**Product**
A six-axis collaborative bench arm with a gripper for paper cups.

**Who needs it**
A national purchasing body equips self-service drinks counters in hospitals, universities and stations. It buys under a framework tender, and its own technicians keep the arms running.

**Volume**
- 4,000 a year

**Work**
- Payload 3 kg at the tool face, besides the gripper
- Reach 500 mm from the shoulder's axis to the tool face
- 180°/s at base, shoulder and elbow; 360°/s at the three wrist axes
- A full turn each way at every axis, as far as the counter allows; the elbow may stop at ±140°; the last axis turns without end
- Returns to a taught point within 0.1 mm
- Grips paper cups 55 to 80 mm wide where they are held, up to 0.5 kg full, without crushing them

**People close by**
- Notices a contact of 10 N at the tool
- If power fails at rest, the tool sinks no more than 25 mm
- A trapped finger can be freed by hand without power

**Place**
- Indoors, with splashes and daily wiping; arm to IP54
- No cable outside the arm, except at the tool
- At most 210 mm across on the counter, supply cable aside
- At most 15 kg with gripper and everything that fixes it to the counter

**Must fit**
- Counter: eight M4 threads, 8 mm deep, on a 170 mm circle
- Arm's foot: four M6 bolts on a 110 mm circle and two 5 mm pins on the same circle, so that arms can be swapped between sites
- Tool face: ISO 9409-1-50-4-M6
- Supply: 48 V, 300 W, from a separate control box

**Upkeep**
- Whatever holds a joint without power can be reached with the arm standing on its counter

**Design reasoning**

**What the arm has to carry**

1. **The worst pose is level and stretched.** Upper arm 243.55 mm, forearm 213.2 mm and a tool face √(85.35² + 92.1²) = 126 mm from wrist 1's axis put the tool up to 582 mm from the shoulder's axis. The payload alone gives 3 × 9.81 × 0.582 = 17 N m there. With gripper and links I estimate 45 N m at the shoulder, 24 at the elbow and 8 at wrist 1, to be confirmed by weighing.

**Six joints, three sizes**

2. **Large at base and shoulder, medium at the elbow, small in the wrist.** One size for all would simplify spares. But gear and motor weigh 837 g in the large joint and 316 g in the small one. Three large wrists add 1.56 kg at 457 mm or more, which is 7 N m, so the shoulder would need 52 N m where it gives 51.

3. **Strain wave gears, 101:1.** A planetary gear with 5 arcminutes of play would let the tool wander 0.8 mm at 582 mm, against 0.1 mm allowed. The crossed roller bearing comes with the gear and carries the link.

4. **Torque.** A joint gives (motor torque − seal drag) × 101 × 0.7, or the gear's average limit if that is lower.

| Joint | Motor | Continuous | Needed | Peak |
|---|---|---|---|---|
| Large | 0.77 N m | 51 N m (gear) | 45 | 70 |
| Medium | 0.42 N m | 28.5 N m (motor) | 24 | 54 |
| Small | 0.15 N m | 8.9 N m (gear) | 8 | 11 |

The elbow's gear has catalogue teeth in a slim Ø70 bearing made to order. I accept that special part for a Ø76 housing; the large joint needs Ø91.

**Wires through the middle**

5. **Hollow shafts.** Cables outside are ruled out, so supply and bus run from board to board through an 8 mm bore in each joint. An aluminium tube turns with the output and keeps them off the shaft, which runs at up to 6,060 rpm. They twist by up to a full turn each way, so fine silicone supply wires lie loose beside the bus pair; all are gripped before the plug and count as wearing parts. The last axis has a slip ring.

6. **Two encoders.** One ring on the motor hub serves the motor; a 19-bit ring on the wire tube reads the output itself.

**Holding still without power**

7. **A pin between the teeth of a star.** A friction brake round a hollow shaft needs a large coil in every joint. Here a spring lifts a pin into a twelve-toothed star on the rotor hub, and an 11 × 15 mm solenoid holds it clear with 1 W. The price is slack: up to 30° of rotor, or 0.297° of joint. Summed over the stretched arm, that is up to 0.00518 × (582 + 339 + 126) = 5.4 mm at the tool face.

8. **The star slips, which softens the stop.** In the large joint a wave washer presses with 150 N. At friction 0.1 on two faces and a 17 mm radius it holds 0.51 N m; the load asks for 45/101 = 0.45. That hardly stops a falling arm: with 30% lost in the gear, the star slips 0.31 × 30/(0.51 − 0.31) = 47°, or 4.7 mm more at the tool face. Elbow and wrist 1, with 100 and 50 N, add 3.4 mm in the same way. Slack and slip make 5.4 + 4.7 + 3.4 = 14 mm; at a gripped cup, 150 mm further out, the same angles give 7.5 + 10.9 = 18 mm. A lighter star with three teeth would let the tool face sink four times as far, 54 mm. But twelve teeth leave the pin less time to rise: at 6,060 rpm one passes every 0.8 ms. Pin and plunger, 3.8 g under 1.4 N on average, need √(2 × 0.0025 × 0.0038/1.4) = 3.7 ms for their stroke, so the pin can't be relied on to catch at that speed; how the motors slow the arm first without supply has to be worked out. The star also has twice the inertia of one with three teeth, so at the same speed it strikes the pin with twice the energy, on a tooth only 4 mm wide at its root. The friction, the pin's catch at full speed and the tooth's strength under that blow have to be tested. Stronger washers are no way out in the wrist: the small joint's already passes 11 N m, its gear's peak. In the large joint and the elbow, at about 52 and 27 N m, the gears would bear more, but the arm would be harder to lift off a finger.

**Castings, tubes and a bend**

9. **Housings are die cast in A380.** At 24,000 a year, tools with cores from output, cap and port pay for twelve ribs and 3 mm walls. Cores have at least 1° of draft, and machined shoulders and end faces carry 0.4 mm of stock.

10. **The elbow bend is gravity die cast in A356 round a sand core.** No steel core can be drawn from a hollow quarter turn with an inner flange.

11. **Straight links are turned from 6061 tube.** At 70 N m the 66/59 mm upper arm sees 70,000 × 33/337,000 = 7 MPa. Base and forearm are turned too.

12. **A stainless plate joins two given patterns.** It takes the foot's 110 mm circle and the counter's 170 mm circle, within Ø190.

**Keeping splashes out of turning seams**

13. **Radial screws under a rubber band.** Spigots enter collars and are held by six or twelve countersunk screws. A flat NBR ring covers them, and its lip runs on an acetal ring at each turning seam. Axial flanges at a joint would need screw heads outside the barrel, since the gear fills the inside. Moulded PC-ABS caps lie on foam gaskets.

**Feeling a touch**

14. **A spoked flange.** The 7075 tool flange has three spokes of 6 × 4.5 mm, 11 mm long, each with two strain gauge bridges. Reading motor current alone would bury 10 N in gear friction. A 0.16 mm gap is to close under overload and relieve the spokes; that it does so before they yield isn't shown and must be calculated.

**Cups**

15. **One screw, two slides.** A right and left hand Tr8 × 8 screw moves both fingers. A 2 mm lead would lock: its lead angle is 5°, below a friction angle of about 8°. An 8 mm lead gives 20° and lets a hand push the fingers back. The price is that a cup is not held firmly when power fails. Hot drink could then scald someone, so a light spring must draw the slides together. Its place has still to be worked out: the two plates of the belt's bay stand between the slides, and at full opening the slides touch the end plates, which leaves no room for a compressed spring. Its force then has to be tested with full cups and a trapped finger.

16. **Current sets the force.** At 0.8 A the stepper gives 0.2 N m, so 0.198 × 2π/0.008 × 0.6 = 93 N, or 46 N a pad. A paper cup gets about 5 N. Most plates are laser cut and the slides milled, which needs no moulds.

**Bought parts**
- Gears with bearings, frameless motors, encoder rings and heads, solenoids, slip ring
- Ball bearings, seals, wave springs, screws, dowels
- Stepper, lead screw, guide rods, ball bushes, belt, cup sensor

**Making**
- Die cast, bored, painted: housings
- Turned: base, tubes, flanges, shafts, hubs, brake pins
- Blanked: brake stars, encoder plates
- Moulded: caps, wear rings, flat rings, finger pads
- Laser cut: mounting plate, fingers, most gripper plates
- Milled from bar: gripper slides, end plates, adapter

**Assembly**
1. Build and test each joint on the bench. Press on the rotor hub with an anvil under the shaft, so that no bearing takes the force.
2. Screw down the plate, then the base.
3. Add joints and links upward. Plug in each joint's wire tail, and at each seam drive the screws and slide the flat ring over them.
4. Close the caps.
5. Bolt on the adapter, seat the gripper on its two dowels and plug it in.

**Service**
- First unplug the supply and prop up the arm, since nothing holds the joint once its pin or star is out. Remove the cap and draw the contacts of the wires through the middle from their plug. In the last joint this plug is on the tool board, so the sensor flange comes off first and the slip ring lifts out too. Take off the board, and in large joints the heat bridge. Undo the nut on the wire tube and the three pillars on the plate; encoder ring, bearing and plate lift out and the brake lies open. To change the star, draw off the glued motor encoder ring and open the circlip. The joint's zero is then taught again.

**Check against the brief**

| Target | Verdict |
|---|---|
| 3 kg | Met on the estimated loads. Wrist 1 is tightest: the load's centre may move out only 0.9/29.4 = 31 mm |
| 500 mm reach | Met, 549 mm with the tool pointing outward |
| 180 and 360°/s | To be tested under load; 300 W does not feed all joints at full load and speed, so the controller must slow combined moves |
| Turning range | Met by the joints; elbow ±160°. The upper arm meets the counter before the shoulder's full turn, and in some poses links or gripper meet each other; the controller must stop short of both. Life of the twisting wires to be tested |
| 0.1 mm | To be tested |
| Cups 55 to 80 mm | Met, 46 to 93 mm |
| 0.5 kg cup, not crushed | Missed if power fails, as the cup is then not held firmly (point 15). With power, to be tested; at 5 N a pad and 6.5° of taper it needs friction of 0.36 |
| 10 N contact | To be tested |
| 25 mm sink | To be tested; at friction 0.1, slack and slip of the stars add up to 14 mm at the tool face and 18 mm at a gripped cup (point 8) |
| Finger freed by hand | To be tested, in the gripper with the stepper's detent and, once it is worked out, the grip spring, and under the arm against the slipping stars |
| IP54 | To be tested; the gripper is open and may only be wiped, and how to guard it from splashes is still to be settled |
| No cable outside | Met; besides the supply cable, only the gripper's own cable and leads show |
| 210 mm on the counter | Met, 190 mm |
| 15 kg | Met, 13.4 kg estimated |
| Counter, foot, tool face | Met: M4 screws go 6 of 8 mm into the counter; four M6 bolts and two 5 mm pins on 110 mm; four M6 threads on 50 mm at the tool |
| 48 V, 300 W | Met; the control box limits the current to 6.25 A |
| Brake reached in place | Met, from the cap side; at the last joint the sensor flange comes off too (see Service) |

The model that follows has no spring to draw the slides together. We will not release the arm until the spring is in, and both it and the stars are tested.

design.py (build123d, millimetres) builds the pieces and their assembly, and ends with product, the parts list, where each made piece names the folder of its shop programs. Its other words: bodies: what moves as one, the first standing still; joins: how the copies of a body hold; joints: a tree, each at 0 in the pose drawn; holds_by: the pair that keeps a setting, or hand, or load; stops: copies that meet at the end of a range; couples: gears, screws, belts and cables; followers: pushed along until they touch; springs: their two ends; order: each copy with the way it comes from, and how far; show: about six seconds of the product at work; stands: false if it is held, hung or bolted down; mounted: what a wall, door or bench holds; carries: the load of its use; yearly: how many are made in a year; spec: the ratings, loads, sizes and flows of such a product; drives: what moves each axis; tools: tool points with their payload; unit: two parts of one bought reducer or screw; harnesses: wires and cables with their ends, holds and runs, cut to length; tolerances: datums, sizes and fits that matter, by piece. Part 1 of 4:

FILE: design.py
"""Six-axis collaborative bench arm, 3 kg payload and 500 mm reach, with a parallel gripper for paper cups."""

from dataclasses import dataclass, replace
from functools import cache
from math import acos, asin, atan, atan2, cos, degrees, hypot, pi, radians, sin, sqrt, tan

from build123d import *


# Axes
SHOULDER_HEIGHT, UPPER_ARM, FOREARM = 151.85, 243.55, 213.2
WRIST_OFFSET, WRIST_DROP, FLANGE_REACH = 131.05, 85.35, 92.1
ARM_OFFSET, ELBOW_OFFSET = 120, 93
BASE_TURN, SHOULDER_TURN, ELBOW_TURN, WRIST_1_TURN, WRIST_2_TURN, WRIST_3_TURN = 10, 24, -78.5, -40, -3, 8

# Fits, on the diameter
SLIP, PRESS, BOND, STRETCH = 0.04, 0.04, 0.05, 1.5
CLOSE, GROUND_PRESS = 0.03, 0.03  # play of what is dowelled, or bonded to run true; interference between ground seats
MOULDED_SLIP, MOULDED_PLAY = 0.15, 0.5
STOCK, DRAFT = 0.4, 2  # on machined faces of the castings; on their cores
LEAD_IN, EDGE_BREAK = 0.4, 0.3

# Screws: pitch, clearance hole, head diameter, key. Every thread is pre-coated or set in locking compound
METRIC = {2: (0.4, 2.4, 3.8, 1.5), 2.5: (0.45, 2.9, 4.5, 2), 3: (0.5, 3.4, 5.5, 2.5), 4: (0.7, 4.5, 7, 3), 6: (1, 6.6, 10, 5)}
SEAM_HEAD = {2: 3.8, 3: 5.6, 4: 7.5}  # DIN 965
SEAM_SUNK = 0.05
# Circlips to DIN 471, by shaft: groove, thickness, back, lug, plier hole
CIRCLIPS = {20: (19, 1.2, 2.6, 4, 2), 25: (23.9, 1.2, 3, 4.4, 2), 32: (30.3, 1.5, 3.6, 5.2, 2.5)}
CLIP_PLAY = 0.1

# Common to all joints; heights are above the deck, the top of the stator's cup
WALL, FLOOR, RIB, RIBS, FLAT_RING, WEAR_LIP, SEAM_GAP = 3, 4, 6.5, 12, 1.2, 0.8, 0.4
SEAL_LIP, LIP_SQUEEZE = 1.3, 0.3
WEAR_H, WEAR_ROOT = 3, WEAR_LIP / 2
FLANGE_WEB, PRELOAD_GAP, PILOT_LIP, SHAFT_FLAT = 2, 1.5, 2, 1
SEAL_GAP, SEAL_FLOOR, SEAL_LEDGE, NOSE_RELIEF = 0.5, 1, 1.5, 1
STAR_Z, STAR_T, STAR_TEETH, CLUTCH_GAP = 6, 1.5, 12, 1
STAR_RING, TOOTH_ROOT, TOOTH_TIP, TOOTH_BLEND = 3.2, 4, 2.2, 1.5  # twelve roots and their blends just fit round the small joint's ring
PIN_D, PIN_SHANK, PIN_HEAD, PIN_HEAD_H, PIN_Z, PIN_STROKE, PIN_FLAT = 4, 17, 8, 2, 3.3, 2.5, 1.7
PIN_BUSH_D, PIN_BUSH_L, BRAKE_RIB, BRAKE_CORE = 6, 12, 10, 16
SPRING_D, SPRING_WIRE, SPRING_FREE = 5.5, 0.4, 7.5
SOLENOID_D, SOLENOID_L, SOLENOID_NOSE, NOSE_L, NOSE_NUT = 11, 15, 5, 5, 2.5
MOTOR_RING_Z, ENCODER_W = 11, 3
HEAD_L, HEAD_W, HEAD_H, HEAD_GAP, HEAD_SCREWS, HEAD_PILOT, HEAD_PILOT_H = 14, 8, 4, 0.4, 9, 4, 0.9
PLATE_Z, PLATE_T, BOARD_RISE, BOARD_T, BOARD_HOLE = 15, 2, 8, 1.6, 10.2
BOARD_Z, PLUNGER_TIP = PLATE_Z + PLATE_T + BOARD_RISE, PIN_Z + PIN_HEAD_H - PLATE_Z - PLATE_T
TUBE_D, TUBE_BORE, TUBE_NECK, TUBE_TOP, TUBE_HUB, TUBE_HUB_H, TUBE_KEY = 11, 8, 10, 23, 16, 3, 2
TUBE_BEARING_D, TUBE_BEARING_W = 15, 4  # 6700
OUTPUT_RING_Z, TUBE_PITCH, TUBE_THREAD, TUBE_NUT, TUBE_NUT_H = PLATE_Z + PLATE_T + 0.8, 0.5, 3, 12, 2
DOWEL_D, PLATE_DOWEL_L, PLATE_DOWEL_SUNK = 3, 24, 6
POSTS, PLATE_DOWELS, BRAKE_AT = (60, 180, 300), (90, 150), 120  # degrees from the port
PORT_NOTCH, PORT_NOTCH_W, CLIP_Y, CLIP_EYE, TRUNK_GRIP = 6.5, 18, 5, 3.2, 3
RIM_H, RIM_STEP, GASKET_T, GASKET_GAP, GASKET_W, GASKET_INSET = 2, 0.4, 2, 1.4, 2, 0.6
SLIM_POST, CAP_POST = 4.5, 5  # across flats

# Heat bridge of the large joints; its section is measured from the joint's axis and the deck
BRIDGE_X, BRIDGE_L, BRIDGE_PLAY = -1.5, 29, 0.4
BRIDGE_TIP, BRIDGE_NECK, BRIDGE_FOOT, BRIDGE_BACK, BRIDGE_STEP = 21, 29, 32.7, 38.5, 18
GAP_PAD_W, GAP_PAD_FREE, GAP_PAD_T = 10, 2.5, 2
BRIDGE_H = BOARD_Z - GAP_PAD_T

# Caps
CAP_WALL, CAP_GAP, CAP_BEAD, CAP_BEAD_H, CAP_NOTCH, CAP_TAPER = 2, 0.4, 1, 5, 6.6, 1.5
BLISTER_W, BLISTER_H = 15, 22


@dataclass(unsafe_hash=True)
class Joint:
    """One size of joint. Its axis is z, with the output below and the cap above; the port's axis is +x."""

    name: str
    r: float  # barrel
    port_r: float
    port: float  # axis to the port's shoulder
    blend: float
    nose: float  # port's axis to the flat ring of the output
    ring: float  # width of a flat ring
    rim: float  # the cap's slanted seat, at the axis
    slant: float
    top: float  # the cap's top, at the axis
    top_slant: float
    crown: float
    blister: bool
    spigot: float
    seam_m: float
    seam_l: float
    screws: int  # in a seam, and in the circular spline
    gear: int  # frame size of the strain wave gear
    gear_d: float
    gear_pcd: float
    gear_m: float
    gear_l: float
    gear_screws: int  # each goes into a rib
    spline_d: float
    spline_w: float
    spline_m: float
    spline_l: float
    rollers_d: float
    rollers_w: float
    rollers_foot: float  # from the circular spline to the outer ring
    brim: float
    shaft_d: float
    shaft_bore: float
    bearing: int
    bearing_d: float
    bearing_w: float
    seal_d: float
    seal_w: float
    preload: tuple  # of the shaft's bearings: the wave spring's width, thickness, nested turns and newtons
    stator_d: float
    stator_bore: float
    stack: float
    stack_lift: float  # over the rear seal's floor; the winding hangs round the bearing's boss
    overhang: float
    slots: int
    rotor_bore: float
    star_bore: float
    clutch_t: float
    clutch_force: float  # of the wave washer on the brake star
    encoder_d: float
    heads_at: float
    post_r: float
    cap_post: float
    heat_bridge: bool = False

    def __post_init__(self):
        self.collar_r, self.collar = self.port_r - FLAT_RING, self.ring - SEAM_GAP
        self.throat = self.spigot / 2 - 1.2
        self.end, self.face = WEAR_LIP - self.nose, -self.nose - self.ring
        self.flange_h = FLANGE_WEB + self.seal_w + PRELOAD_GAP + self.bearing_w
        self.gear_h = self.spline_w + self.rollers_w + self.brim
        self.gear_z = self.face + self.flange_h
        self.seat = self.gear_z + self.gear_h
        self.nose_d, self.pilot_z = self.gear_d + NOSE_RELIEF, self.gear_z + self.spline_w + self.rollers_foot + 0.5
        self.seal_z = self.seat + self.bearing_w + SEAL_GAP
        self.seal_top = self.seal_z + self.seal_w
        self.stack_z = self.seal_top + SEAL_FLOOR + self.stack_lift
        self.deck = self.stack_z + self.stack
        self.pitch_d = round(self.gear * 2.54, 1)
        self.spline_pcd = self.spline_d - 2 * self.spline_m
        self.spline_sunk = self.flange_h + self.spline_w + 2 * self.spline_m - 1 - self.spline_l
        self.race_z = self.spline_w + (self.rollers_foot + self.rollers_w) / 2
        self.generator_bore, self.hub_bore = self.shaft_d + 2.5, self.shaft_d - 0.5
        self.pin_r, self.board_r = self.stator_d / 2 + 4, self.r - 3.7
        self.groove, self.clip_t = CIRCLIPS[self.star_bore][:2]
        self.encoder_bore = self.star_bore - 1
        self.head_r = self.encoder_d / 2 + HEAD_GAP + HEAD_W / 2
        self.boss_z = self.deck + BOARD_Z + BOARD_T + self.cap_post


LARGE = Joint(
    "Large", r=45.5, port_r=44.5, port=54.5, blend=8.5, nose=55.5, ring=10, rim=28.5, slant=24, top=57, top_slant=3, crown=14, blister=False,
    spigot=81, seam_m=4, seam_l=10, screws=12, gear=17, gear_d=80, gear_pcd=74, gear_m=3, gear_l=25, gear_screws=12,
    spline_d=60, spline_w=6.5, spline_m=3, spline_l=20, rollers_d=65, rollers_w=16, rollers_foot=1, brim=3,
    shaft_d=25, shaft_bore=16, bearing=6805, bearing_d=37, bearing_w=7, seal_d=32, seal_w=4, preload=(2.2, 0.5, 2, 120),
    stator_d=60, stator_bore=43, stack=16, stack_lift=1, overhang=4.5, slots=18, rotor_bore=33,
    star_bore=32, clutch_t=0.6, clutch_force=150, encoder_d=40, heads_at=210, post_r=37, cap_post=15, heat_bridge=True)
MEDIUM = Joint(
    "Medium", r=38, port_r=37, port=45, blend=6, nose=43.5, ring=7, rim=23, slant=20, top=60, top_slant=0, crown=10, blister=True,
    spigot=66, seam_m=3, seam_l=8, screws=12, gear=17, gear_d=70, gear_pcd=65, gear_m=2.5, gear_l=16, gear_screws=12,
    spline_d=58, spline_w=6.5, spline_m=3, spline_l=20, rollers_d=55, rollers_w=16, rollers_foot=9, brim=2,
    shaft_d=17, shaft_bore=12.5, bearing=6803, bearing_d=26, bearing_w=5, seal_d=23, seal_w=3, preload=(1.6, 0.35, 3, 100),
    stator_d=50, stator_bore=35, stack=14, stack_lift=1, overhang=4, slots=18, rotor_bore=26,
    star_bore=25, clutch_t=0.45, clutch_force=100, encoder_d=33, heads_at=240, post_r=30.5, cap_post=12)
SMALL = Joint(
    "Small", r=32.5, port_r=31.8, port=37.35, blend=4.5, nose=41, ring=7, rim=23.5, slant=20, top=51, top_slant=0, crown=10, blister=True,
    spigot=56, seam_m=3, seam_l=8, screws=6, gear=11, gear_d=58, gear_pcd=52, gear_m=2.5, gear_l=16, gear_screws=6,
    spline_d=40, spline_w=5, spline_m=2.5, spline_l=16, rollers_d=45, rollers_w=11, rollers_foot=1, brim=2,
    shaft_d=15, shaft_bore=12, bearing=6802, bearing_d=24, bearing_w=5, seal_d=21, seal_w=3, preload=(1.6, 0.3, 2, 50),
    stator_d=40, stator_bore=25.5, stack=12, stack_lift=2, overhang=4, slots=12, rotor_bore=17,
    star_bore=20, clutch_t=0.3, clutch_force=50, encoder_d=26, heads_at=240, post_r=25, cap_post=12)
LONG_PORT = replace(SMALL, port=WRIST_OFFSET - ARM_OFFSET + ELBOW_OFFSET + SMALL.face)  # wrist 2
SIZES = (LARGE, MEDIUM, SMALL)
JOINTS = (LARGE, LARGE, MEDIUM, SMALL, LONG_PORT, SMALL)

# Mounting plate and base; the foot takes four M6 bolts on a 110 circle and two 5 mm pins, one in a hole and one in a slot
MOUNT_D, MOUNT_T, MOUNT_BEVEL, MOUNT_PCD, MOUNT_SCREWS = 190, 6, 4, 170, 8
COUNTER_TOP = 6  # how far the plate's screws reach into the counter
FOOT_D, FOOT_H, FOOT_PCD, CONE_TOP, BOLT_SEAT = 128, 22, 110, 80, 15
BASE_H = SHOULDER_HEIGHT + LARGE.face
POCKET_R, POCKET_ROOT, POCKET_ANGLE = 8.5, 48, 60
BASE_BORE, BASE_WELL, BASE_WELL_H, EARTH_R = 76, 94, 19.5, 42.5
FOOT_SEAL, FOOT_SEAL_CORD, FOOT_PIN_HOLE, FOOT_PIN_DEPTH = 95, 1.5, 5.03, 8
GLAND_Z, GLAND_FACE, GLAND_SPOT, GLAND_M, SUPPLY_D = 11.5, 63, 24, 16, 8

# Upper arm, elbow bend and forearm
ARM_D, ARM_FLARES, FLARE_LAND = 66, (10, 5.5), 2.5
ARM_BORES = (66, 59, 54)
BEND_R, BEND_END_D, TRIM_W = ELBOW_OFFSET + MEDIUM.face, 58, 2
BEND_WALL, SOCKET_D, SOCKET_L, BEND_FLANGE, TUBE_FLANGE, FLANGE_BORE, FLANGE_PCD, FLANGE_SCREWS = 4, 50, 3, 7, 9, 28, 37, 6
FOREARM_PIN, FOREARM_PIN_L, FOREARM_PIN_SEAT, FOREARM_PIN_AT = 4, 8, 5.5, 90
FOREARM_D, FOREARM_FLARE = 54, 5
FOREARM_BORE = 45
ARM_L = UPPER_ARM - LARGE.port - MEDIUM.port
FOREARM_L = FOREARM - BEND_R - SMALL.port

# Force-sensing flange, measured from the last output face; the tool face is ISO 9409-1-50-4-M6
TOOL_L = FLANGE_REACH + SMALL.face
REGISTER_D, REGISTER_L, RECESS_D, RECESS_L, TOOL_PCD, TOOL_PIN = 63, 6.5, 31.5, 6.2, 50, 6
STOP_GAP = 0.16  # within 0.03: past the sensor's range the tool plate lands on the housing's end, before the spokes yield
SENSOR_D, SENSOR_L = 64, TOOL_L - REGISTER_L - STOP_GAP
LEDGE_Z, WHEEL_Z, SPOKE_Z, WHEEL_T, NECK_L = 18, 22, 24.5, 7, 3
WHEEL_D, WHEEL_BORE, WHEEL_HUB, WHEEL_PCD, SPOKE_W, SPOKE_ROOT, SPOKES = 59, 39, 16, 47, 6, 1.7, (60, 180, 300)
O_RING_Z, O_RING_BORE, O_RING_CORD = 34.6, 56.5, 1.5
TOOL_BOARD_R, TOOL_BOARD_HOLE, GAUGE_R, GAUGE_L, GRID_SPAN = 20, 9, 14, 9, 6.5
M8_Z, M8_FACE, M8_FLAT, PLUG_L = 9, 31.2, 16, 32

# Gripper: x along the tool's axis, y the way the fingers open
ADAPTER_T, ADAPTER_W, FRAME_H, CHEEK_T = 10, 64, 62, 4
MOTOR_X, MOTOR_SIDE, MOTOR_L, MOTOR_HOLES, MOTOR_PILOT = 32, 42.3, 40, 31, 22  # NEMA 17
SCREW_X, END_W, END_T, ROD_Z, ROD_D = 73, 38, 8, 13.5, 6
END_Y, BAY_Y, BULKHEAD_T, LEAD_HOLE_Z, LEAD_HOLE_D = 74, 14, 6, 25.5, 7
ROD_SEAT, ROD_VENT, NUT_L = 6, 4.5, 12
JOURNAL_D, SCREW_BEARING_D, SCREW_BEARING_W, SCREW_BALL_D, SCREW_FLOAT = 6, 13, 5, 2, 1.5  # 686, and the room for a wave spring behind the far one
SCREW_SEAT = SCREW_BEARING_W + SCREW_FLOAT
IDLER_X, IDLER_Z, IDLER_D, IDLER_W, IDLER_POST, IDLER_TRAVEL = 47, -6, 10, 4, 11, 3  # two 623 side by side
FORK_PLAY, FORK_LEAD_IN, FORK_PIN_L = 0.06, 0.8, 10  # the cheeks go over the adapter
TOOL_PIN_SEAT = 7  # in the adapter
SCREW_D, SCREW_LEAD, NUT_D, BUSH_D, BUSH_L, PULLEY_D, PULLEY_Y, BELT_W, BELT_T = 8, 8, 12, 12, 35, 12.2, -12, 6, 0.7
MOTOR_SHAFT, MAGNET_D, MAGNET_L, MAGNET_HOLE, TIE_L, TIE_SUNK = 40, 8, 8, 11, 25, 2
FRAME_L = SCREW_X + END_W / 2
ADAPTER_SCREWS, BULKHEAD_SCREWS, END_SCREWS, GUARD_X, GUARD_T = 26, (19, 47), 13, 88, 6
BULKHEAD_DOWELS, END_DOWELS, DOWEL_SEAT, DOWEL_TRAVEL = (14, 83), 7, CHEEK_T + 1, 1
SLIDE_Y, SLIDE_T, SLIDE_W, SLIDE_H, TONGUE_L, TONGUE_H, FINGER_SCREW_X, FINGER_SCREW_Z = 38, 19, 20, 44, 36, 28, 103.5, 8
SLIDE_HEEL, HEEL_L = 10, 23  # the slide's body reaches inward past the finger's seat
FINGER_X, FINGER_L, FINGER_H, FINGER_T, FINGER_LIP, TAB_L, TAB_TOP = 97, 81, 58, 3, 13, 23, 46
FINGER_CORNER = 3
FINGER_WINDOWS = ((27, 5, 21, 26), (53, 8, 5, 20), (68, 5, 5, 25), (38, -16, 3, 8), (53, -14, 3, 12))  # x, y, length, height; none narrower than the sheet is thick
PAD_X, PAD_Y, TENON_L, TENON_H = FINGER_WINDOWS[1]
PAD_L, PAD_H, PAD_T, PAD_VEE, PAD_LEAD_IN, CUP_TAPER = 24, 28, 3.5, 12, 2.5, 6.5
EYE_X, EYE_L, EYE_W, EYE_H, EYE_SCREWS, EYE_LEAD_X = 53, 28, 14, 8, 16, 28
COVER_L, COVER_H, COVER_WALL, COVER_POST = 43, 61, 2, 35
DRIVER_L, DRIVER_H, DRIVER_RISE, DRIVER_HOLES = 38, 52, 6, (16, 44)
COVER_DEPTH = DRIVER_RISE + BOARD_T + COVER_POST + COVER_WALL

ON_FLOOR = (Align.CENTER, Align.CENTER, Align.MIN)
HANGING = (Align.CENTER, Align.CENTER, Align.MAX)


# ---------------------------------------------------------------- features that many pieces share

def slope(angle):
    return tan(radians(angle))


def polar(r, angle):
    return r * cos(radians(angle)), r * sin(radians(angle))


def frame(origin, x, z):
    return Location(Plane(origin, x_dir=x, z_dir=z))


def spaced(count, start=0):
    return [start + 360 * k / count for k in range(count)]


def circle(r, angles, z=0, down=False):
    """Places on a bolt circle; their z looks up, or down."""
    return [Pos(*polar(r, a), z) * Rot(180 * down, 0, 0) for a in angles]


def chamfered(points):
    """The corners of an outline; a point's third figure breaks that corner by so much."""
    corners = []
    for before, point, after in zip(points[-1:] + points[:-1], points, points[1:] + points[:1]):
        for x, y, *_ in (before, after) if len(point) > 2 else ():
            share = point[2] / hypot(x - point[0], y - point[1])
            corners.append((point[0] + share * (x - point[0]), point[1] + share * (y - point[1])))
        if len(point) == 2:
            corners.append(point)
    return corners


def section(points):
    """A half section of (radius, z) points, to revolve about z."""
    with BuildSketch(Plane.XZ) as sketch:
        Polygon(*chamfered(points), align=None)
    return sketch.sketch


def band(bore, outside, z0, z1):
    return [(bore / 2, z0), (outside / 2, z0), (outside / 2, z1), (bore / 2, z1)]


def rounded(corners, plane=Plane.XY):
    """An outline of (x, y, corner radius)."""
    with BuildSketch(plane) as sketch:
        Polygon(*[c[:2] for c in corners], align=None)
        for radius in sorted({c[2] for c in corners} - {0}):
            fillet([v for v in sketch.vertices() if any(r == radius and hypot(v.X - x, v.Y - y) < 0.01 for x, y, r in corners)], radius)
    return sketch.sketch


def slanted(z, angle):
    run, rise = polar(1, angle)
    return Plane((0, 0, z), x_dir=(run, 0, rise), z_dir=(-rise, 0, run))


def slanted_disc(r, z, angle):
    """What a slanted plane cuts from a round bar."""
    with BuildSketch(slanted(z, angle)) as sketch:
        Ellipse(r / cos(radians(angle)), r)
    return sketch.sketch


@dataclass
class Holes:
    """Like holes, each going in along -z of its place. Depths are those of the full diameter."""

    places: list
    d: float
    depth: float
    tap: float = 0
    pitch: float = 0
    tap_depth: float = 0
    sink: float = 0
    reamed: bool = False

    def cut(self):
        r, mouth = self.d / 2, max(self.d, self.tap) / 2
        wall = [(self.sink / 2 + 0.3, 1), (self.sink / 2 + 0.3, 0.3), (mouth, mouth - self.sink / 2)] if self.sink else [(mouth, 1)]
        thread = [(mouth, -self.tap_depth), (r, -self.tap_depth)] if self.tap else []
        with BuildPart(mode=Mode.PRIVATE) as tool:
            revolve(section([(0, 1), *wall, *thread, (r, -self.depth), (0, -self.depth - r * slope(31))]), Axis.Z)
        add([place * tool.part for place in self.places], mode=Mode.SUBTRACT)


def tapped(places, m, depth, pitch=None):
    pitch = pitch or METRIC[m][0]
    return Holes(places, round(m - pitch, 2), depth + 3 * pitch, m, pitch, depth)


def clearance(places, m, depth, sink=0):
    return Holes(places, METRIC[m][1], depth, sink=sink)


def reamed(places, d, depth):
    return Holes(places, d, depth, reamed=True)


def drill(patterns):
    for holes in patterns:
        holes.cut()


def clocking_slot(pin, r, angle):
    """Beside a pilot that centres, a pin stands in a radial slot, so both go in however their distance scatters"""
    with BuildSketch() as slot:
        with PolarLocations(r, 1, angle):
            SlotCenterToCenter(DOWEL_TRAVEL, pin + CLOSE)
    return slot.sketch


# ---------------------------------------------------------------- seams
# A spigot seats on the shoulder of a collar (z = 0); radial countersunk screws join them under the flat ring

def seam_places(j, r, seam=Location()):
    return [seam * Rot(0, 0, a) * Pos(r, 0, j.ring / 2) * Rot(0, 90, 0) for a in spaced(j.screws, 180 / j.screws)]


def collar_holes(j, seam):
    return clearance(seam_places(j, j.collar_r, seam), j.seam_m, 3.5, SEAM_HEAD[j.seam_m] + 2 * SEAM_SUNK)


def spigot_holes(j, seam=Location()):
    return tapped(seam_places(j, j.spigot / 2, seam), j.seam_m, j.seam_l - 1)


def collar_outline(j, z=0):
    """From the outside of the port, over the collar, to the shoulder."""
    return [(j.port_r, z), (j.collar_r, z), (j.collar_r, z + j.collar), (j.spigot / 2, z + j.collar, LEAD_IN), (j.spigot / 2, z)]


def collar_blank(j):
    """The collar as cast, solid, with its machining stock."""
    return section(band(0, 2 * (j.collar_r + STOCK), 0, j.collar + STOCK))


def collar_cut(j):
    """What the mill takes from a cast collar."""
    far = j.port_r + 2
    return section([(far, j.ring + 2), (far, 0), *collar_outline(j)[1:], (0, 0), (0, j.ring + 2)])


def port_seam(distance):
    return frame((distance, 0, 0), (0, 1, 0), (1, 0, 0))


def flat_ring_outline(j):
    """Stretched over the collar; the lip on its far edge presses on the wear ring, or on the tube's shoulder."""
    bore, tip = j.collar_r - STRETCH / 2, j.ring + LIP_SQUEEZE
    return [(bore, 0), (j.port_r, 0), (j.port_r, tip - SEAL_LIP), (j.collar_r + 0.25, tip), (j.collar_r - 0.25, tip), (bore, tip - SEAL_LIP)]


def make_flat_ring(j):
    with BuildPart() as ring:
        revolve(section(flat_ring_outline(j)), Axis.Z)
    return ring.part


def wear_ring_outline(j):
    """The lip's root is rounded with half its wall, and the heel behind it with one wall more."""
    r = (j.nose_d - MOULDED_PLAY) / 2
    return [(r - 1.7, 0, WEAR_ROOT + WEAR_LIP), (j.port_r, 0, 0), (j.port_r, WEAR_LIP, 0), (r, WEAR_LIP, WEAR_ROOT),
            (r, WEAR_H - EDGE_BREAK, 0), (r - EDGE_BREAK, WEAR_H, 0), (r - 1.6, WEAR_H, 0)]


def make_wear_ring(j):
    """Centred in the housing's nose, and held against it by the flat ring that runs on it."""
    with BuildPart() as ring:
        revolve(rounded(wear_ring_outline(j), Plane.XZ), Axis.Z)
    return ring.part


# ---------------------------------------------------------------- housing and cap

@cache
def housing_skin(j):
    """Barrel and port, blended, as they leave the die; the rim is stepped to centre the cap."""
    with BuildPart() as skin:
        Cylinder(j.r, 160, rotation=(0, 0, 180))
        with BuildSketch(Plane((0, 0, 0), x_dir=(0, 0, -1), z_dir=(1, 0, 0))):
            Circle(j.port_r)
        extrude(amount=70)
        fillet(skin.edges().filter_by(GeomType.BSPLINE), j.blend)
        split(bisect_by=Plane.YZ.offset(j.port), keep=Keep.BOTTOM)
        split(bisect_by=Plane.XY.offset(j.end - STOCK), keep=Keep.TOP)
        split(bisect_by=slanted(j.rim, j.slant), keep=Keep.BOTTOM)
        Cylinder(j.r - RIM_STEP, j.top, rotation=(0, 0, 180), align=ON_FLOOR)
        split(bisect_by=slanted(j.rim + RIM_H, j.slant), keep=Keep.BOTTOM)
        revolve(port_seam(j.port) * collar_blank(j), Axis.X)
    return skin.part


@cache
def gear_room(j):
    """Cored from the output side"""
    mouth, pilot, seat, floor = (z - STOCK for z in (j.end, j.pilot_z, j.seat, j.seal_top))
    nose, gear, bearing, seal = (d / 2 - 0.3 for d in (j.nose_d, j.gear_d, j.bearing_d, j.seal_d))
    shoulder, ledge, neck, lean = seat + j.bearing_w, j.seal_d / 2 - SEAL_LEDGE, j.seal_top + SEAL_FLOOR, slope(1.5)
    step = nose - (pilot - 1 - mouth) * lean
    with BuildPart() as room:
        revolve(section([(0, mouth), (nose, mouth), (step, pilot - 1), (gear, pilot), (gear - (seat - pilot) * lean, seat, 0.8), (bearing, seat), (bearing - 0.45, shoulder),
                         (seal, shoulder), (seal - 0.35, floor), (ledge + 0.15, floor), (ledge, neck), (0, neck)]), Axis.Z)
        if j is LARGE:  # its brake rib is deep, and is cored from this side too
            with Locations(*circle(j.pin_r - 2, [BRAKE_AT], seat)):
                Cone(2.2, 1.6, 9, align=ON_FLOOR)
    return room.part


@cache
def motor_room(j):
    """Cored from the cap side: the stator's cup, the pockets between the ribs, the brake pin's hole and the room over the deck"""
    neck, floor, deck, cup, inside = j.seal_top + SEAL_FLOOR, j.seat + FLOOR, j.deck + STOCK, j.stator_d / 2, j.r - WALL
    with BuildPart() as room:
        revolve(section([(0, neck), (j.seal_d / 2 + 0.9, neck), (j.bearing_d / 2 + 2.3, j.seat + j.bearing_w + 1.5), (j.bearing_d / 2 + 2.7, floor, 0.8),
                         (cup - 1.7, floor, 0.8), (cup - 1.2, j.stack_z + STOCK), (cup - 0.8, j.stack_z + STOCK), (cup - 0.15, deck),
                         (inside, deck), (inside + 1.2, j.top), (0, j.top)]), Axis.Z)
        with BuildSketch(Plane.XY.offset(deck)) as pockets:
            Circle(inside - 0.3)
            Circle(cup + 2.6, mode=Mode.SUBTRACT)
            with PolarLocations(j.r / 2, RIBS):
                Rectangle(j.r, RIB, mode=Mode.SUBTRACT)
            with PolarLocations(cup + 1, 1, BRAKE_AT):  # this rib widens toward the brake pin's bush
                Polygon((0, -BRAKE_RIB / 2), (inside - cup - 1, -RIB / 2), (inside - cup - 1, RIB / 2), (0, BRAKE_RIB / 2), align=None, mode=Mode.SUBTRACT)
            fillet(pockets.vertices(), 1.8)
        extrude(amount=floor - deck, taper=DRAFT)
        fillet([edge for edge in room.edges().group_by(Axis.Z)[0] if hypot(*tuple(edge @ 0)[:2]) > cup], 0.7)
        with BuildSketch(Plane.XY.offset(deck)):
            with PolarLocations(j.pin_r, 1, BRAKE_AT):
                Circle(PIN_BUSH_D / 2 - STOCK)
        extrude(amount=-BRAKE_CORE, taper=DRAFT + 0.5)
    return room.part


@cache
def port_room(j):
    """Cored from the port: it stops on the barrel, opens over the deck, and has a channel for the wires"""
    mouth, root = j.port + j.collar + STOCK, round(j.r * 0.52)
    channel_z, channel_x = j.seat + 3 * j.gear_m + 3.5, j.stator_d / 2 + 3.5
    with BuildPart() as room:
        revolve(port_seam(0) * section([(0, root), (j.throat - (j.port - root) * slope(1.5), root, 1), (j.throat, j.port + STOCK),
                                        (j.spigot / 2 - 0.65, j.port + STOCK), (j.spigot / 2 - 0.25, mouth), (0, mouth)]), Axis.X)
        with Locations((0, 0, j.deck + STOCK + 0.5)):
            Cylinder(j.r - 1.5, 2 * j.r, rotation=(0, 0, 180), align=HANGING, mode=Mode.SUBTRACT)
        with BuildSketch(Plane.YZ.offset(j.r + 1)):
            with Locations((0, (channel_z + j.deck + 4) / 2)):
                RectangleRounded(16, j.deck + 4 - channel_z, 2)
        extrude(amount=channel_x - j.r - 1, taper=DRAFT + 1)
    return room.part


def gear_bores(j):
    """The nose is wider than the gear's pilot, clear of the screws' heads. The seal has a lead-in, and a floor toward the motor."""
    nose, gear, bearing, seal, shoulder = j.nose_d / 2, j.gear_d / 2, j.bearing_d / 2, j.seal_d / 2, j.seat + j.bearing_w
    return [(j.r + 1, j.end - 2), (j.r + 1, j.end), (nose, j.end, LEAD_IN), (nose, j.pilot_z), (gear, j.pilot_z, LEAD_IN), (gear, j.seat), (bearing, j.seat, LEAD_IN),
            (bearing, shoulder), (seal, shoulder, LEAD_IN), (seal, j.seal_top), (0, j.seal_top), (0, j.end - 2)]


def stator_bore(j):
    """With the deck, which is faced in the same set-up and sets the heights of brake and encoders."""
    r, rim = (j.stator_d + BOND) / 2, j.r - WALL - 0.1
    return [(0, j.stack_z), (r, j.stack_z), (r, j.deck, LEAD_IN), (rim, j.deck), (rim, j.deck + 2 * STOCK), (0, j.deck + 2 * STOCK)]


def bridge_screw_place(z):
    return Pos(0, -(BRIDGE_FOOT + BRIDGE_BACK) / 2, z)


def housing_holes(j):
    gripped = j.rollers_w - j.rollers_foot + j.brim
    return [tapped(circle(j.gear_pcd / 2, spaced(j.gear_screws), j.seat, down=True), j.gear_m, j.gear_l - gripped + 1),
            tapped(circle(j.post_r, POSTS, j.deck), 3, 7),
            reamed(circle(j.post_r, PLATE_DOWELS, j.deck), DOWEL_D, PLATE_DOWEL_SUNK + 1),
            reamed(circle(j.pin_r, [BRAKE_AT], j.deck), PIN_BUSH_D, PIN_BUSH_L),
            Holes(circle(j.pin_r, [BRAKE_AT], j.deck), PIN_D + 0.5, PIN_SHANK - PIN_Z + 0.3),
            *[tapped([bridge_screw_place(j.deck)], 2.5, 8)] * j.heat_bridge,
            collar_holes(j, port_seam(j.port))]


@cache
def make_housing(j):
    with BuildPart() as housing:
        add(housing_skin(j))
        for room in (gear_room(j), motor_room(j), port_room(j)):
            add(room, mode=Mode.SUBTRACT)
        revolve(section(gear_bores(j)), Axis.Z, mode=Mode.SUBTRACT)
        revolve(section(stator_bore(j)), Axis.Z, mode=Mode.SUBTRACT)
        revolve(port_seam(j.port) * collar_cut(j), Axis.X, mode=Mode.SUBTRACT)
        drill(housing_holes(j))
    return housing.part


@cache
def cap_dome(j, wall=0):
    """From the slanted bead the sections level out and draw in to the flat top."""
    foot = j.rim + (RIM_H if wall else CAP_GAP + CAP_BEAD_H - 1)
    with BuildPart() as dome:
        sections = []
        for up in (sin(radians(a)) for a in range(0, 91, 3)):
            inset = CAP_TAPER * up + (j.crown - wall) * (1 - sqrt(1 - 0.992 * up ** 4.5))
            angle = degrees(atan((1 - up) * slope(j.slant) + up * slope(j.top_slant)))
            sections.append(slanted_disc(j.r - 0.1 - 0.9 * wall - inset, foot + (j.top - wall - foot) * up, angle))
        loft(sections)
    return dome.part


def cap_notches(j, wall=0):
    """The three open pockets for the screw heads; with a wall, the bosses round them."""
    with BuildPart() as notches:
        with BuildSketch(Plane.XY.offset(j.boss_z + CAP_WALL - wall)):
            with PolarLocations(j.post_r + 6, len(POSTS), POSTS[0]):
                SlotCenterToCenter(12, CAP_NOTCH + 1.6 * wall)
        extrude(amount=20, taper=-1.5)
    return notches.part


def cap_blister(j, wall=0):
    """The raised panel on the side of the two smaller caps, which makes room for the solenoid."""
    foot, height = j.rim + polar(j.r, BRAKE_AT)[0] * slope(j.slant), BLISTER_H - wall
    with BuildPart() as blister:
        with BuildSketch(Plane.XY.offset(foot)):
            with PolarLocations(j.r, 1, BRAKE_AT):
                Rectangle(12, BLISTER_W - 2 * wall)
        extrude(amount=height, taper=1)
        with Locations((0, 0, foot)):
            Cone(j.r + 0.3 - wall, j.r + 0.05 - wall, BLISTER_H + 1, align=ON_FLOOR, mode=Mode.INTERSECT)
        split(bisect_by=slanted(j.rim + RIM_H + 1, j.slant), keep=Keep.TOP)
    return blister.part


@cache
def cap_skin(j):
    foot = j.rim + CAP_GAP
    with BuildPart() as skin:
        loft([slanted_disc(j.r + CAP_BEAD - inset, foot + up, j.slant) for inset, up in ((0, 0), (0.15, CAP_BEAD_H - 1.2), (1.6, CAP_BEAD_H))], ruled=True)
        add(cap_dome(j))
        if j.blister:
            add(cap_blister(j))
        add(cap_notches(j), mode=Mode.SUBTRACT)
    return skin.part


@cache
def cap_room(j):
    """The bead is a skirt that reaches over the housing's rim; the gasket lies in its rebate"""
    with BuildPart() as room:
        loft([slanted_disc(j.r - RIM_STEP + play, j.rim + up, j.slant) for play, up in ((0.25, 0), (0.05, RIM_H + GASKET_GAP))], ruled=True)
        add(cap_dome(j, CAP_WALL))
        if j.blister:
            add(cap_blister(j, CAP_WALL))
        add(cap_notches(j, CAP_WALL), mode=Mode.SUBTRACT)
        with Locations(*circle(j.post_r, POSTS, j.boss_z)):
            Cylinder(METRIC[3][1] / 2, CAP_WALL, align=ON_FLOOR)
        with Locations(*circle(j.post_r, POSTS[1:2], j.boss_z)):  # room for the post on the low side
            Cone(3.4, 3.2, 12, align=HANGING)
    return room.part


@cache
def make_cap(j):
    with BuildPart() as cap:
        add(cap_skin(j))
        add(cap_room(j), mode=Mode.SUBTRACT)
    return cap.part


def make_cap_gasket(j):
    """Self-adhesive closed-cell foam, stuck into the cap and drawn free; the rim squeezes it to GASKET_GAP"""
    with BuildPart() as gasket:
        with BuildSketch():
            for r, mode in ((j.r - GASKET_INSET, Mode.ADD), (j.r - GASKET_INSET - GASKET_W, Mode.SUBTRACT)):
                Ellipse(r / cos(radians(j.slant)), r, mode=mode)
        extrude(amount=GASKET_T)
    return gasket.part


# ---------------------------------------------------------------- made pieces inside a joint

def output_flange_outline(j):
    spigot, lip, seal_top = (j.spigot - SLIP) / 2, j.flange_h + PILOT_LIP, FLANGE_WEB + j.seal_w
    neck = max(j.spigot / 2 - 3, j.spline_d / 2 + 2)
    return [(TUBE_NECK / 2, -TUBE_HUB_H), (TUBE_HUB / 2, -TUBE_HUB_H, LEAD_IN), (TUBE_HUB / 2, 0), (spigot, 0, LEAD_IN), (spigot, j.collar), (neck, j.collar),
            (neck, lip, LEAD_IN), (j.spline_d / 2, lip, LEAD_IN), (j.spline_d / 2, j.flange_h), (j.bearing_d / 2, j.flange_h, LEAD_IN),
            (j.bearing_d / 2, seal_top), (j.seal_d / 2, seal_top, 0.3), (j.seal_d / 2, FLANGE_WEB), (TUBE_NECK / 2, FLANGE_WEB, 0.2)]


def spline_places(j, z):
    return circle(j.spline_pcd / 2, spaced(j.screws), z, down=True)


def make_output_flange(j):
    with BuildPart() as flange:
        revolve(section(output_flange_outline(j)), Axis.Z)
        with Locations(*spline_places(j, 0)):
            CounterBoreHole(METRIC[j.spline_m][1] / 2, j.spline_m, j.spline_sunk, j.flange_h)
        spigot_holes(j).cut()
    return flange.part


def input_shaft_outline(j):
    """From the front bearing's shoulder: journal, wave generator's seat and collar, journal, seat of the hub."""
    journal, seat, hub = j.shaft_d / 2 + 0.004, (j.generator_bore - CLOSE) / 2, (j.hub_bore + GROUND_PRESS) / 2
    start, step, end = FLANGE_WEB + 0.5 - j.flange_h, j.stack_z - 0.5 - j.gear_z, j.deck + STAR_Z - j.gear_z
    return [(j.shaft_bore / 2, start), (journal, start, LEAD_IN), (journal, 0), (seat, 0, 0.3), (seat, j.spline_w), (seat + 1, j.spline_w),
            (seat + 1, j.spline_w + 2), (journal + 1.2, j.spline_w + 3), (journal + 1.2, j.gear_h), (journal, j.gear_h), (journal, step - 0.4),
            (hub, step), (hub, end, LEAD_IN), (j.shaft_bore / 2, end)]


def make_input_shaft(j):
    """A flat drives the wave generator, which slides on so that its thin bearing keeps its play."""
    with BuildPart() as shaft:
        revolve(section(input_shaft_outline(j)), Axis.Z)
        with Locations(((j.generator_bore - CLOSE) / 2, 0, 0)):
            Box(2 * SHAFT_FLAT, j.shaft_d, j.spline_w, align=ON_FLOOR, mode=Mode.SUBTRACT)
    return shaft.part


def rotor_hub_outline(j):
    """From the deck: the rotor's seat below; above it the collar, the brake star's seat, the circlip's groove and the encoder's seat.
    Inside, a shoulder stops on the shaft's end, and the mouth clears the wire tube's bearing."""
    bore, rotor, star, collar = j.hub_bore / 2, (j.rotor_bore - BOND) / 2, j.star_bore / 2 - 0.05, j.star_bore / 2 + 2.3
    clip, encoder, mouth, top = STAR_Z + STAR_T + CLUTCH_GAP, (j.encoder_bore - BOND) / 2, TUBE_BEARING_D / 2 + 1, MOTOR_RING_Z + ENCODER_W
    return [(bore, -j.stack, 0.3), (rotor, -j.stack, LEAD_IN), (rotor, 0), (collar, 0), (collar, STAR_Z), (star, STAR_Z), (star, clip - CLIP_PLAY),
            (j.groove / 2, clip - CLIP_PLAY), (j.groove / 2, clip + j.clip_t), (star, clip + j.clip_t), (star, MOTOR_RING_Z), (encoder, MOTOR_RING_Z),
            (encoder, top, 0.3), (mouth, top), (mouth, top - 1.5), (j.shaft_bore / 2, top - 1.5), (j.shaft_bore / 2, STAR_Z), (bore, STAR_Z)]


def make_rotor_hub(j):
    with BuildPart() as hub:
        revolve(section(rotor_hub_outline(j)), Axis.Z)
    return hub.part


def brake_star_outline(j):
    """A narrow ring with slim, tapered teeth: it carries little energy into the pin, and the tooth springs under the blow."""
    tip, ring, half = j.pin_r - 2.2, j.star_bore / 2 + STAR_RING, 180 / STAR_TEETH
    blend = asin((TOOTH_ROOT / 2 + TOOTH_BLEND) / (ring + TOOTH_BLEND))
    root = (ring - TOOTH_ROOT / 2 * sin(blend)) / cos(blend)
    tooth = [(root, -TOOTH_ROOT / 2, TOOTH_BLEND), (tip, -TOOTH_TIP / 2, 0.8), (tip, TOOTH_TIP / 2, 0.8), (root, TOOTH_ROOT / 2, TOOTH_BLEND),
             (*polar(ring / cos(radians(half) - blend), half), ring)]
    return [(*polar(hypot(x, y), a + degrees(atan2(y, x))), radius) for a in spaced(STAR_TEETH, half) for x, y, radius in tooth]


def make_brake_star(j):
    with BuildPart() as star:
        extrude(rounded(brake_star_outline(j)), STAR_T)
        Hole(j.star_bore / 2 + 0.05)
    return star.part


def brake_pin_outline():
    r = (PIN_D - 0.06) / 2
    return [(0, -PIN_SHANK), (r, -PIN_SHANK, LEAD_IN), (r, 0), (PIN_HEAD / 2, 0), (PIN_HEAD / 2, PIN_HEAD_H), (0, PIN_HEAD_H)]


def make_brake_pin():
    """Its long shank runs in a hardened bush. The head's edge is square, so that no tooth knocks it back; a flat on the shank vents the hole."""
    with BuildPart() as pin:
        revolve(section(brake_pin_outline()), Axis.Z)
        with Locations((PIN_FLAT + 1, 0, -1)):
            Box(2, PIN_D, PIN_SHANK, align=HANGING, mode=Mode.SUBTRACT)
    return pin.part


def make_brake_spring():
    """Lifts the pin's head between the star's teeth when the solenoid lets go: 2 N at the start, 0.8 N at the end."""
    with BuildPart() as spring:
        revolve(section(band(SPRING_D - 2 * SPRING_WIRE, SPRING_D, 0, PIN_Z)), Axis.Z)
    return spring.part


def encoder_plate_outline(j):
    """Cut back over the port and behind the heads, where the wires rise, and round the heat bridge."""
    far, edge = (j.r - 4.3) / cos(radians(15)), j.head_r + HEAD_W / 2
    if j.heat_bridge:
        side, back, (run, rise) = BRIDGE_X + BRIDGE_L / 2 + BRIDGE_PLAY, BRIDGE_PLAY - BRIDGE_NECK, polar(1, j.heads_at)
        cut = [(*polar(far, j.heads_at - 19), 4), (*polar(edge / cos(radians(16)), j.heads_at - 16), 4), ((edge - back * rise) / run, back, 4), (side, back, 1), (side, -40, 3)]
    else:
        near = edge / cos(radians(25))
        cut = [(*polar(r, j.heads_at + a), 4) for r, a in ((far, -45), (near, -25), (near, 25), (far, 45))]
    return [*[(*polar(far, a), 4) for a in (315, 45, 75, 105, 135, 165)], *cut]


def head_screw_places(j, z):
    return [Rot(0, 0, j.heads_at) * Pos(j.head_r, side * HEAD_SCREWS / 2, z) for side in (-1, 1)]


def encoder_plate_holes(j):
    """Two dowels place the plate on the housing; it places the wire tube's bearing, both heads and the solenoid."""
    through = PLATE_T + 1
    return [clearance(circle(j.post_r, POSTS, PLATE_T), 3, PLATE_T), reamed([Pos(0, 0, PLATE_T)], TUBE_BEARING_D + CLOSE, through),
            reamed(circle(j.post_r, PLATE_DOWELS, PLATE_T), DOWEL_D + CLOSE, through), reamed(head_screw_places(j, PLATE_T), HEAD_PILOT, through),
            tapped(circle(j.pin_r, [BRAKE_AT], PLATE_T), SOLENOID_NOSE, through, 0.5)]


def make_encoder_plate(j):
    with BuildPart() as plate:
        extrude(rounded(encoder_plate_outline(j)), PLATE_T)
        drill(encoder_plate_holes(j))
    return plate.part


def wire_tube_outline(j):
    foot, neck = (TUBE_NECK + PRESS) / 2, (TUBE_NECK - CLOSE) / 2
    step, top = j.deck + OUTPUT_RING_Z - TUBE_BEARING_W - j.face, j.deck + TUBE_TOP - j.face
    return [(TUBE_BORE / 2, -TUBE_HUB_H, 0.3), (foot, -TUBE_HUB_H, 0.3), (foot, FLANGE_WEB), (TUBE_D / 2, FLANGE_WEB), (TUBE_D / 2, step), (neck, step),
            (neck, top, 0.3), (TUBE_BORE / 2, top, 0.3)]


def make_wire_tube(j):
    """Pressed into the output flange and run in a ball bearing, it keeps the wires off the shaft.
    A nut on its end clamps the output's encoder ring and the bearing's inner ring to its shoulder; with the nut off, the joint opens from the cap side."""
    with BuildPart() as tube:
        revolve(section(wire_tube_outline(j)), Axis.Z)
        if j is SMALL:  # slot for the slip ring's key
            with Locations((0, 0, j.deck + TUBE_TOP - j.face)):
                Box(TUBE_KEY, 2 * TUBE_D, TUBE_KEY, align=HANGING, mode=Mode.SUBTRACT)
    return tube.part


def heat_bridge_section():
    """A foot outside the brake star, and an arm that reaches in over the encoder plate."""
    over_star = STAR_Z + STAR_T + 1.5
    return [(-BRIDGE_BACK, 0), (-BRIDGE_FOOT, 0), (-BRIDGE_FOOT, over_star), (-BRIDGE_NECK, over_star + 4), (-BRIDGE_NECK, BRIDGE_STEP), (-BRIDGE_TIP, BRIDGE_STEP),
            (-BRIDGE_TIP, BRIDGE_H), (-BRIDGE_FOOT, BRIDGE_H), (-BRIDGE_FOOT, BRIDGE_STEP), (-BRIDGE_BACK, BRIDGE_STEP)]


HEAT_BRIDGE_HOLES = [clearance([bridge_screw_place(BRIDGE_STEP)], 2.5, BRIDGE_STEP + 1)]


def make_heat_bridge():
    """It takes the heat of transistors and shunts from a gap pad down to a rib of the housing, on which it is bedded in paste. The encoder plate's notch keeps it from turning."""
    with BuildPart() as bridge:
        with BuildSketch(Plane.YZ.offset(BRIDGE_X)):
            Polygon(*heat_bridge_section(), align=None)
        extrude(amount=BRIDGE_L / 2, both=True)
        drill(HEAT_BRIDGE_HOLES)
    return bridge.part


def make_drive_board(j):
    """Notched for the plug from the port, for the solenoid and for the encoders' leads."""
    with BuildPart() as board:
        with BuildSketch():
            Circle(j.board_r)
            for angle, root, width, corner in ((0, j.board_r - PORT_NOTCH, PORT_NOTCH_W, 2), (j.heads_at, j.board_r - 5.5, 9, 3),
                                               (BRAKE_AT, j.pin_r - SOLENOID_D / 2 - 0.5, SOLENOID_D + 1, 5)):
                with PolarLocations(root + 10, 1, angle):
                    RectangleRounded(20, width, corner, mode=Mode.SUBTRACT)
        extrude(amount=BOARD_T)
        Hole(BOARD_HOLE / 2)
        with Locations(*circle(j.post_r, POSTS)):
            Hole(1.6)
    return board.part


# ---------------------------------------------------------------- bought units of a joint
# The gear's pieces stand on the circular spline's lower face.

def make_circular_spline(j):
    with BuildPart() as spline:
        revolve(section(band(j.pitch_d + 0.1, j.spline_d - SLIP, 0, j.spline_w)), Axis.Z)
        clearance(spline_places(j, 0), j.spline_m, j.spline_w).cut()
    return spline.part


def inner_ring_holes(j):
    return [tapped(spline_places(j, j.spline_w), j.spline_m, 2 * j.spline_m)]


def make_roller_inner_ring(j):
    """A foot for the circular spline's screws, and the crossed rollers' vee."""
    r, foot, top = j.rollers_d / 2 - 0.05, j.spline_w + j.rollers_foot - 0.5, j.spline_w + j.rollers_w - 0.5
    with BuildPart() as ring:
        revolve(section([(j.pitch_d / 2 + 1, j.spline_w), (j.spline_d / 2, j.spline_w), (j.spline_d / 2, foot), (r, foot),
                         (r, j.race_z - 1.2), (r + 1.2, j.race_z), (r, j.race_z + 1.2), (r, top), (j.pitch_d / 2 + 1, top)]), Axis.Z)
        drill(inner_ring_holes(j))
    return ring.part


def gear_screw_places(j, z=0):
    return circle(j.gear_pcd / 2, spaced(j.gear_screws), z + j.spline_w + j.rollers_foot, down=True)


def make_roller_outer_ring(j):
    r, outside, foot, top = j.rollers_d / 2, (j.gear_d - SLIP) / 2, j.spline_w + j.rollers_foot, j.spline_w + j.rollers_w
    with BuildPart() as ring:
        revolve(section([(r, foot), (outside, foot), (outside, top), (r, top), (r, j.race_z + 1.2), (r + 1.2, j.race_z), (r, j.race_z - 1.2)]), Axis.Z)
        clearance(gear_screw_places(j), j.gear_m, j.gear_h).cut()
    return ring.part


def make_flexspline(j):
    """Hat shaped: toothed sleeve, diaphragm and brim."""
    r, brim, under = j.pitch_d / 2 - 0.05, j.rollers_d / 2 + 0.5, j.gear_h - j.brim
    with BuildPart() as flexspline:
        revolve(section([(r - 0.5, 0.5), (r, 0.5), (r, under + 0.5), (brim, under + 0.5), (brim, under), ((j.gear_d - SLIP) / 2, under),
                         ((j.gear_d - SLIP) / 2, j.gear_h, LEAD_IN), (brim, j.gear_h), (brim, under + 1), (r - 0.5, under + 1)]), Axis.Z)
        clearance(gear_screw_places(j), j.gear_m, j.gear_h).cut()
    return flexspline.part

def make_wave_generator(j):
    with BuildPart() as generator:
        revolve(section(band(j.generator_bore, j.pitch_d - 1.2, 0.6, j.spline_w)), Axis.Z)
        with BuildSketch(Plane.XY.offset(0.6)):  # the flat in its bore
            Circle(j.generator_bore / 2 + 0.5)
            split(bisect_by=Plane.YZ.offset(j.generator_bore / 2 - SHAFT_FLAT))
        extrude(amount=j.spline_w - 0.6)
        for z in (0.6, j.spline_w - 0.6):  # between the races of its thin ball bearing
            revolve(section(band(j.pitch_d - 6.5, j.pitch_d - 3, z, z + 0.6)), Axis.Z, mode=Mode.SUBTRACT)
    return generator.part


def make_bearing_ring(bore, outside, width, inner):
    race = bore + 0.32 * (outside - bore)
    with BuildPart() as ring:
        revolve(section(band(bore, race, 0, width) if inner else band(race + 0.1, outside, 0, width)), Axis.Z)
        for z in () if inner else (0, width - 0.3):  # the seals lie back from the faces
            revolve(section(band(race, outside - 0.3 * (outside - bore), z, z + 0.3)), Axis.Z, mode=Mode.SUBTRACT)
    return ring.part


def make_tube_bearing_inner():
    return make_bearing_ring(TUBE_NECK, TUBE_BEARING_D, TUBE_BEARING_W, inner=True)


def make_tube_bearing_outer():
    return make_bearing_ring(TUBE_NECK, TUBE_BEARING_D, TUBE_BEARING_W, inner=False)


def make_pin_bush():
    bore, outside = PIN_D / 2, (PIN_BUSH_D - CLOSE) / 2
    with BuildPart() as bush:
        revolve(section([(bore, -PIN_BUSH_L), (outside, -PIN_BUSH_L, 0.3), (outside, 0), (bore, 0, 0.3)]), Axis.Z)
    return bush.part


def make_gap_pad():
    """Drawn as the board squeezes it; transistors and shunts sink into it."""
    with BuildPart() as pad:
        with Locations((BRIDGE_X, -BRIDGE_TIP - GAP_PAD_W / 2)):
            Box(BRIDGE_L, GAP_PAD_W, GAP_PAD_T, align=ON_FLOOR)
    return pad.part


def make_shaft_seal(j):
    r, outside = j.shaft_d / 2, j.seal_d / 2
    with BuildPart() as seal:
        revolve(section([(r + 1, 0), (outside, 0), (outside, j.seal_w), (r + 1, j.seal_w), (r, j.seal_w / 2 + 0.3), (r, j.seal_w / 2 - 0.3)]), Axis.Z)
    return seal.part


def make_wave_washer(bore, outside, thickness, height, waves=3):
    rims = [Edge.make_spline([Vector(*polar(d / 2, a), (height - thickness) * (1 - cos(radians(waves * a))) / 2) for a in spaced(12 * waves)], periodic=True)
            for d in (bore, outside)]
    with BuildPart() as washer:
        extrude(Face.make_surface_from_curves(*rims), thickness, dir=(0, 0, 1))
    return washer.part


def make_circlip(shaft):
    groove, thickness, back, lug, hole = CIRCLIPS[shaft]
    r, gap = groove / 2, 1.8 * hole
    with BuildPart() as clip:
        with BuildSketch():
            with Locations((-0.2 * back, 0)):
                Circle(r + 0.8 * back)
            Rectangle(r + lug + 1, gap + 4 * hole, align=(Align.MIN, Align.CENTER))
            Circle(r + lug, mode=Mode.INTERSECT)
            Circle(r, mode=Mode.SUBTRACT)
            Rectangle(r + lug + 1, gap, align=(Align.MIN, Align.CENTER), mode=Mode.SUBTRACT)
            with Locations(*[(sqrt((r + lug - hole) ** 2 - y ** 2), y) for y in (-gap / 2 - hole, gap / 2 + hole)]):
                Circle(hole / 2, mode=Mode.SUBTRACT)
        extrude(amount=thickness)
    return clip.part


def stator_slots(j):
    depth = (j.stator_d - j.stator_bore) / 2 - 3.6
    with BuildSketch() as slots:
        with PolarLocations(j.stator_bore / 2 + 1.2 + depth / 2, j.slots):
            Rectangle(depth, 4)
    return slots.sketch


def make_stator(j):
    with BuildPart() as stator:
        revolve(section(band(j.stator_bore, j.stator_d, 0, j.stack)), Axis.Z)
        extrude(stator_slots(j), j.stack, mode=Mode.SUBTRACT)
    return stator.part


def make_winding(j):
    with BuildPart() as winding:
        extrude(stator_slots(j), j.stack)
        for z0, z1 in ((0, -j.overhang), (j.stack, j.stack + j.overhang)):
            revolve(section([(j.stator_bore / 2 + 0.8, z0), (j.stator_d / 2 - 2.2, z0), (j.stator_d / 2 - 2.2, z1, 1), (j.stator_bore / 2 + 0.8, z1, 1)]), Axis.Z)
    return winding.part


def make_rotor(j):
    r = j.stator_bore / 2 - 0.5
    with BuildPart() as rotor:
        with BuildSketch():
            Circle(r)
            Circle(j.rotor_bore / 2, mode=Mode.SUBTRACT)
            with PolarLocations(r, j.slots + 2):  # gaps between the magnets
                Rectangle(3, 0.8, mode=Mode.SUBTRACT)
        extrude(amount=j.stack)
    return rotor.part


def make_solenoid():
    """Tubular push solenoid; its nose screws through the plate and takes a lock nut."""
    with BuildPart() as solenoid:
        revolve(section([(1.05, -NOSE_L), (SOLENOID_NOSE / 2, -NOSE_L, 0.3), (SOLENOID_NOSE / 2, 0), (SOLENOID_D / 2, 0), (SOLENOID_D / 2, SOLENOID_L, 0.5),
                         (0, SOLENOID_L), (0, 10 + PIN_STROKE), (2.55, 10 + PIN_STROKE), (2.55, 3), (1.05, 3)]), Axis.Z)
    return solenoid.part


def make_plunger():
    """Drawn pulled in, with the brake released; its rod only pushes on the pin's head."""
    with BuildPart() as plunger:
        revolve(section([(0, PLUNGER_TIP), (1, PLUNGER_TIP, 0.2), (1, 3), (2.5, 3), (2.5, 10), (0, 10)]), Axis.Z)
    return plunger.part


def make_sleeve(bore, outside, length):
    """Encoder rings, bushes and nuts."""
    with BuildPart() as sleeve:
        revolve(section([(bore / 2, 0), (outside / 2, 0, 0.3), (outside / 2, length, 0.3), (bore / 2, length)]), Axis.Z)
    return sleeve.part


HEAD_PLACES = [Pos(0, side * HEAD_SCREWS / 2, -HEAD_PILOT_H) * Rot(180, 0, 0) for side in (-1, 1)]
HEAD_THREADS, HEAD_HOLES = tapped(HEAD_PLACES, 2, HEAD_PILOT_H + HEAD_H), clearance(HEAD_PLACES, 2, HEAD_PILOT_H + HEAD_H)


def make_reading_head(holes):
    """A pilot round each screw hole sets its gap."""
    with BuildPart() as head:
        with BuildSketch():
            RectangleRounded(HEAD_W, HEAD_L, 1)
        extrude(amount=HEAD_H)
        with Locations(*HEAD_PLACES):
            Cylinder((HEAD_PILOT - CLOSE) / 2, HEAD_PILOT_H, align=HANGING)
        holes.cut()
    return head.part


def make_wire_bush():
    """Rubber bush in the wire tube's mouth."""
    with BuildPart() as bush:
        revolve(section([(3.4, 0), (TUBE_BORE / 2 + 0.25, 0), (TUBE_BORE / 2 + 0.25, 6, 0.5), (3.1, 6), (2.7, 5), (2.7, 3)]), Axis.Z)
    return bush.part


def make_wire_clip():
    """Its jaws grip the board's edge; the wires are pressed sideways into its open eye."""
    with BuildPart() as clip:
        with BuildSketch():
            with Locations((CLIP_EYE, 0)):
                Circle(TRUNK_GRIP / 2 + 1.2)
            Rectangle(2 * CLIP_EYE, 4)
            with Locations((CLIP_EYE, 0)):
                Circle(TRUNK_GRIP / 2 + 0.1, mode=Mode.SUBTRACT)
                Rectangle(1, 3, align=(Align.CENTER, Align.MAX), mode=Mode.SUBTRACT)
        extrude(amount=1.8, both=True)
        Box(4, 5, BOARD_T - 0.1, align=(Align.MAX, Align.CENTER, Align.CENTER), mode=Mode.SUBTRACT)
    return clip.part


def make_grommet(hole, bore, panel):
    r, flange = hole / 2, hole / 2 + 1.5
    with BuildPart() as grommet:
        revolve(section([(bore / 2, -1.5, 0.5), (flange, -1.5, 0.5), (flange, 0), (r, 0), (r, panel), (flange, panel), (flange, panel + 1.5, 0.5), (bore / 2, panel + 1.5, 0.5)]), Axis.Z)
    return grommet.part


def make_slip_ring_case():
    """Its M10 x 0.75 body stands in the board's middle hole."""
    with BuildPart() as case:
        revolve(section([(3.05, -1.5), (6.5, -1.5), (6.5, 0), (5, 0), (5, 8, 0.4), (0, 8), (0, 6.6), (3.55, 6.6), (3.55, 0), (3.05, 0)]), Axis.Z)
    return case.part


def make_slip_ring_rotor():
    """It hangs in its case, slides into the wire tube and is turned by the slot."""
    r = (TUBE_BORE - MOULDED_SLIP) / 2
    with BuildPart() as rotor:
        revolve(section([(0, -8), (r, -8, LEAD_IN), (r, -2), (3, -2), (3, 0.05), (3.5, 0.05), (3.5, 6.55), (0, 6.55)]), Axis.Z)
        with Locations((0, 0, -2)):  # driving key
            Box(TUBE_KEY - 0.2, TUBE_BORE + 1, 1.6, align=HANGING)
    return rotor.part


# ---------------------------------------------------------------- base and arms

def mounting_plate_outline():
    return [(0, 0), (MOUNT_D / 2, 0), (MOUNT_D / 2, MOUNT_T, MOUNT_BEVEL), (0, MOUNT_T)]


MOUNTING_PLATE_HOLES = [tapped(circle(FOOT_PCD / 2, spaced(4, 45), MOUNT_T), 6, MOUNT_T + 2),
                        Holes(circle(FOOT_PCD / 2, spaced(2), MOUNT_T), 5, MOUNT_T + 2, reamed=True),
                        clearance(circle(MOUNT_PCD / 2, spaced(MOUNT_SCREWS), MOUNT_T), 4, MOUNT_T + 1, 9)]


def make_mounting_plate():
    with BuildPart() as plate:
        revolve(section(mounting_plate_outline()), Axis.Z)
        drill(MOUNTING_PLATE_HOLES)
    return plate.part


def base_outline():
    seal, squeezed = FOOT_SEAL / 2 + FOOT_SEAL_CORD, 0.8 * FOOT_SEAL_CORD  # rebate for the O-ring
    shoulder, *collar = collar_outline(LARGE, BASE_H)
    return [(seal, 0), (FOOT_D / 2, 0, 0.5), (FOOT_D / 2, FOOT_H), (LARGE.port_r, CONE_TOP), (*shoulder, EDGE_BREAK), *collar,
            (BASE_BORE / 2, BASE_H), (BASE_BORE / 2, BASE_WELL_H), (BASE_WELL / 2, BASE_WELL_H), (BASE_WELL / 2, squeezed), (seal, squeezed)]
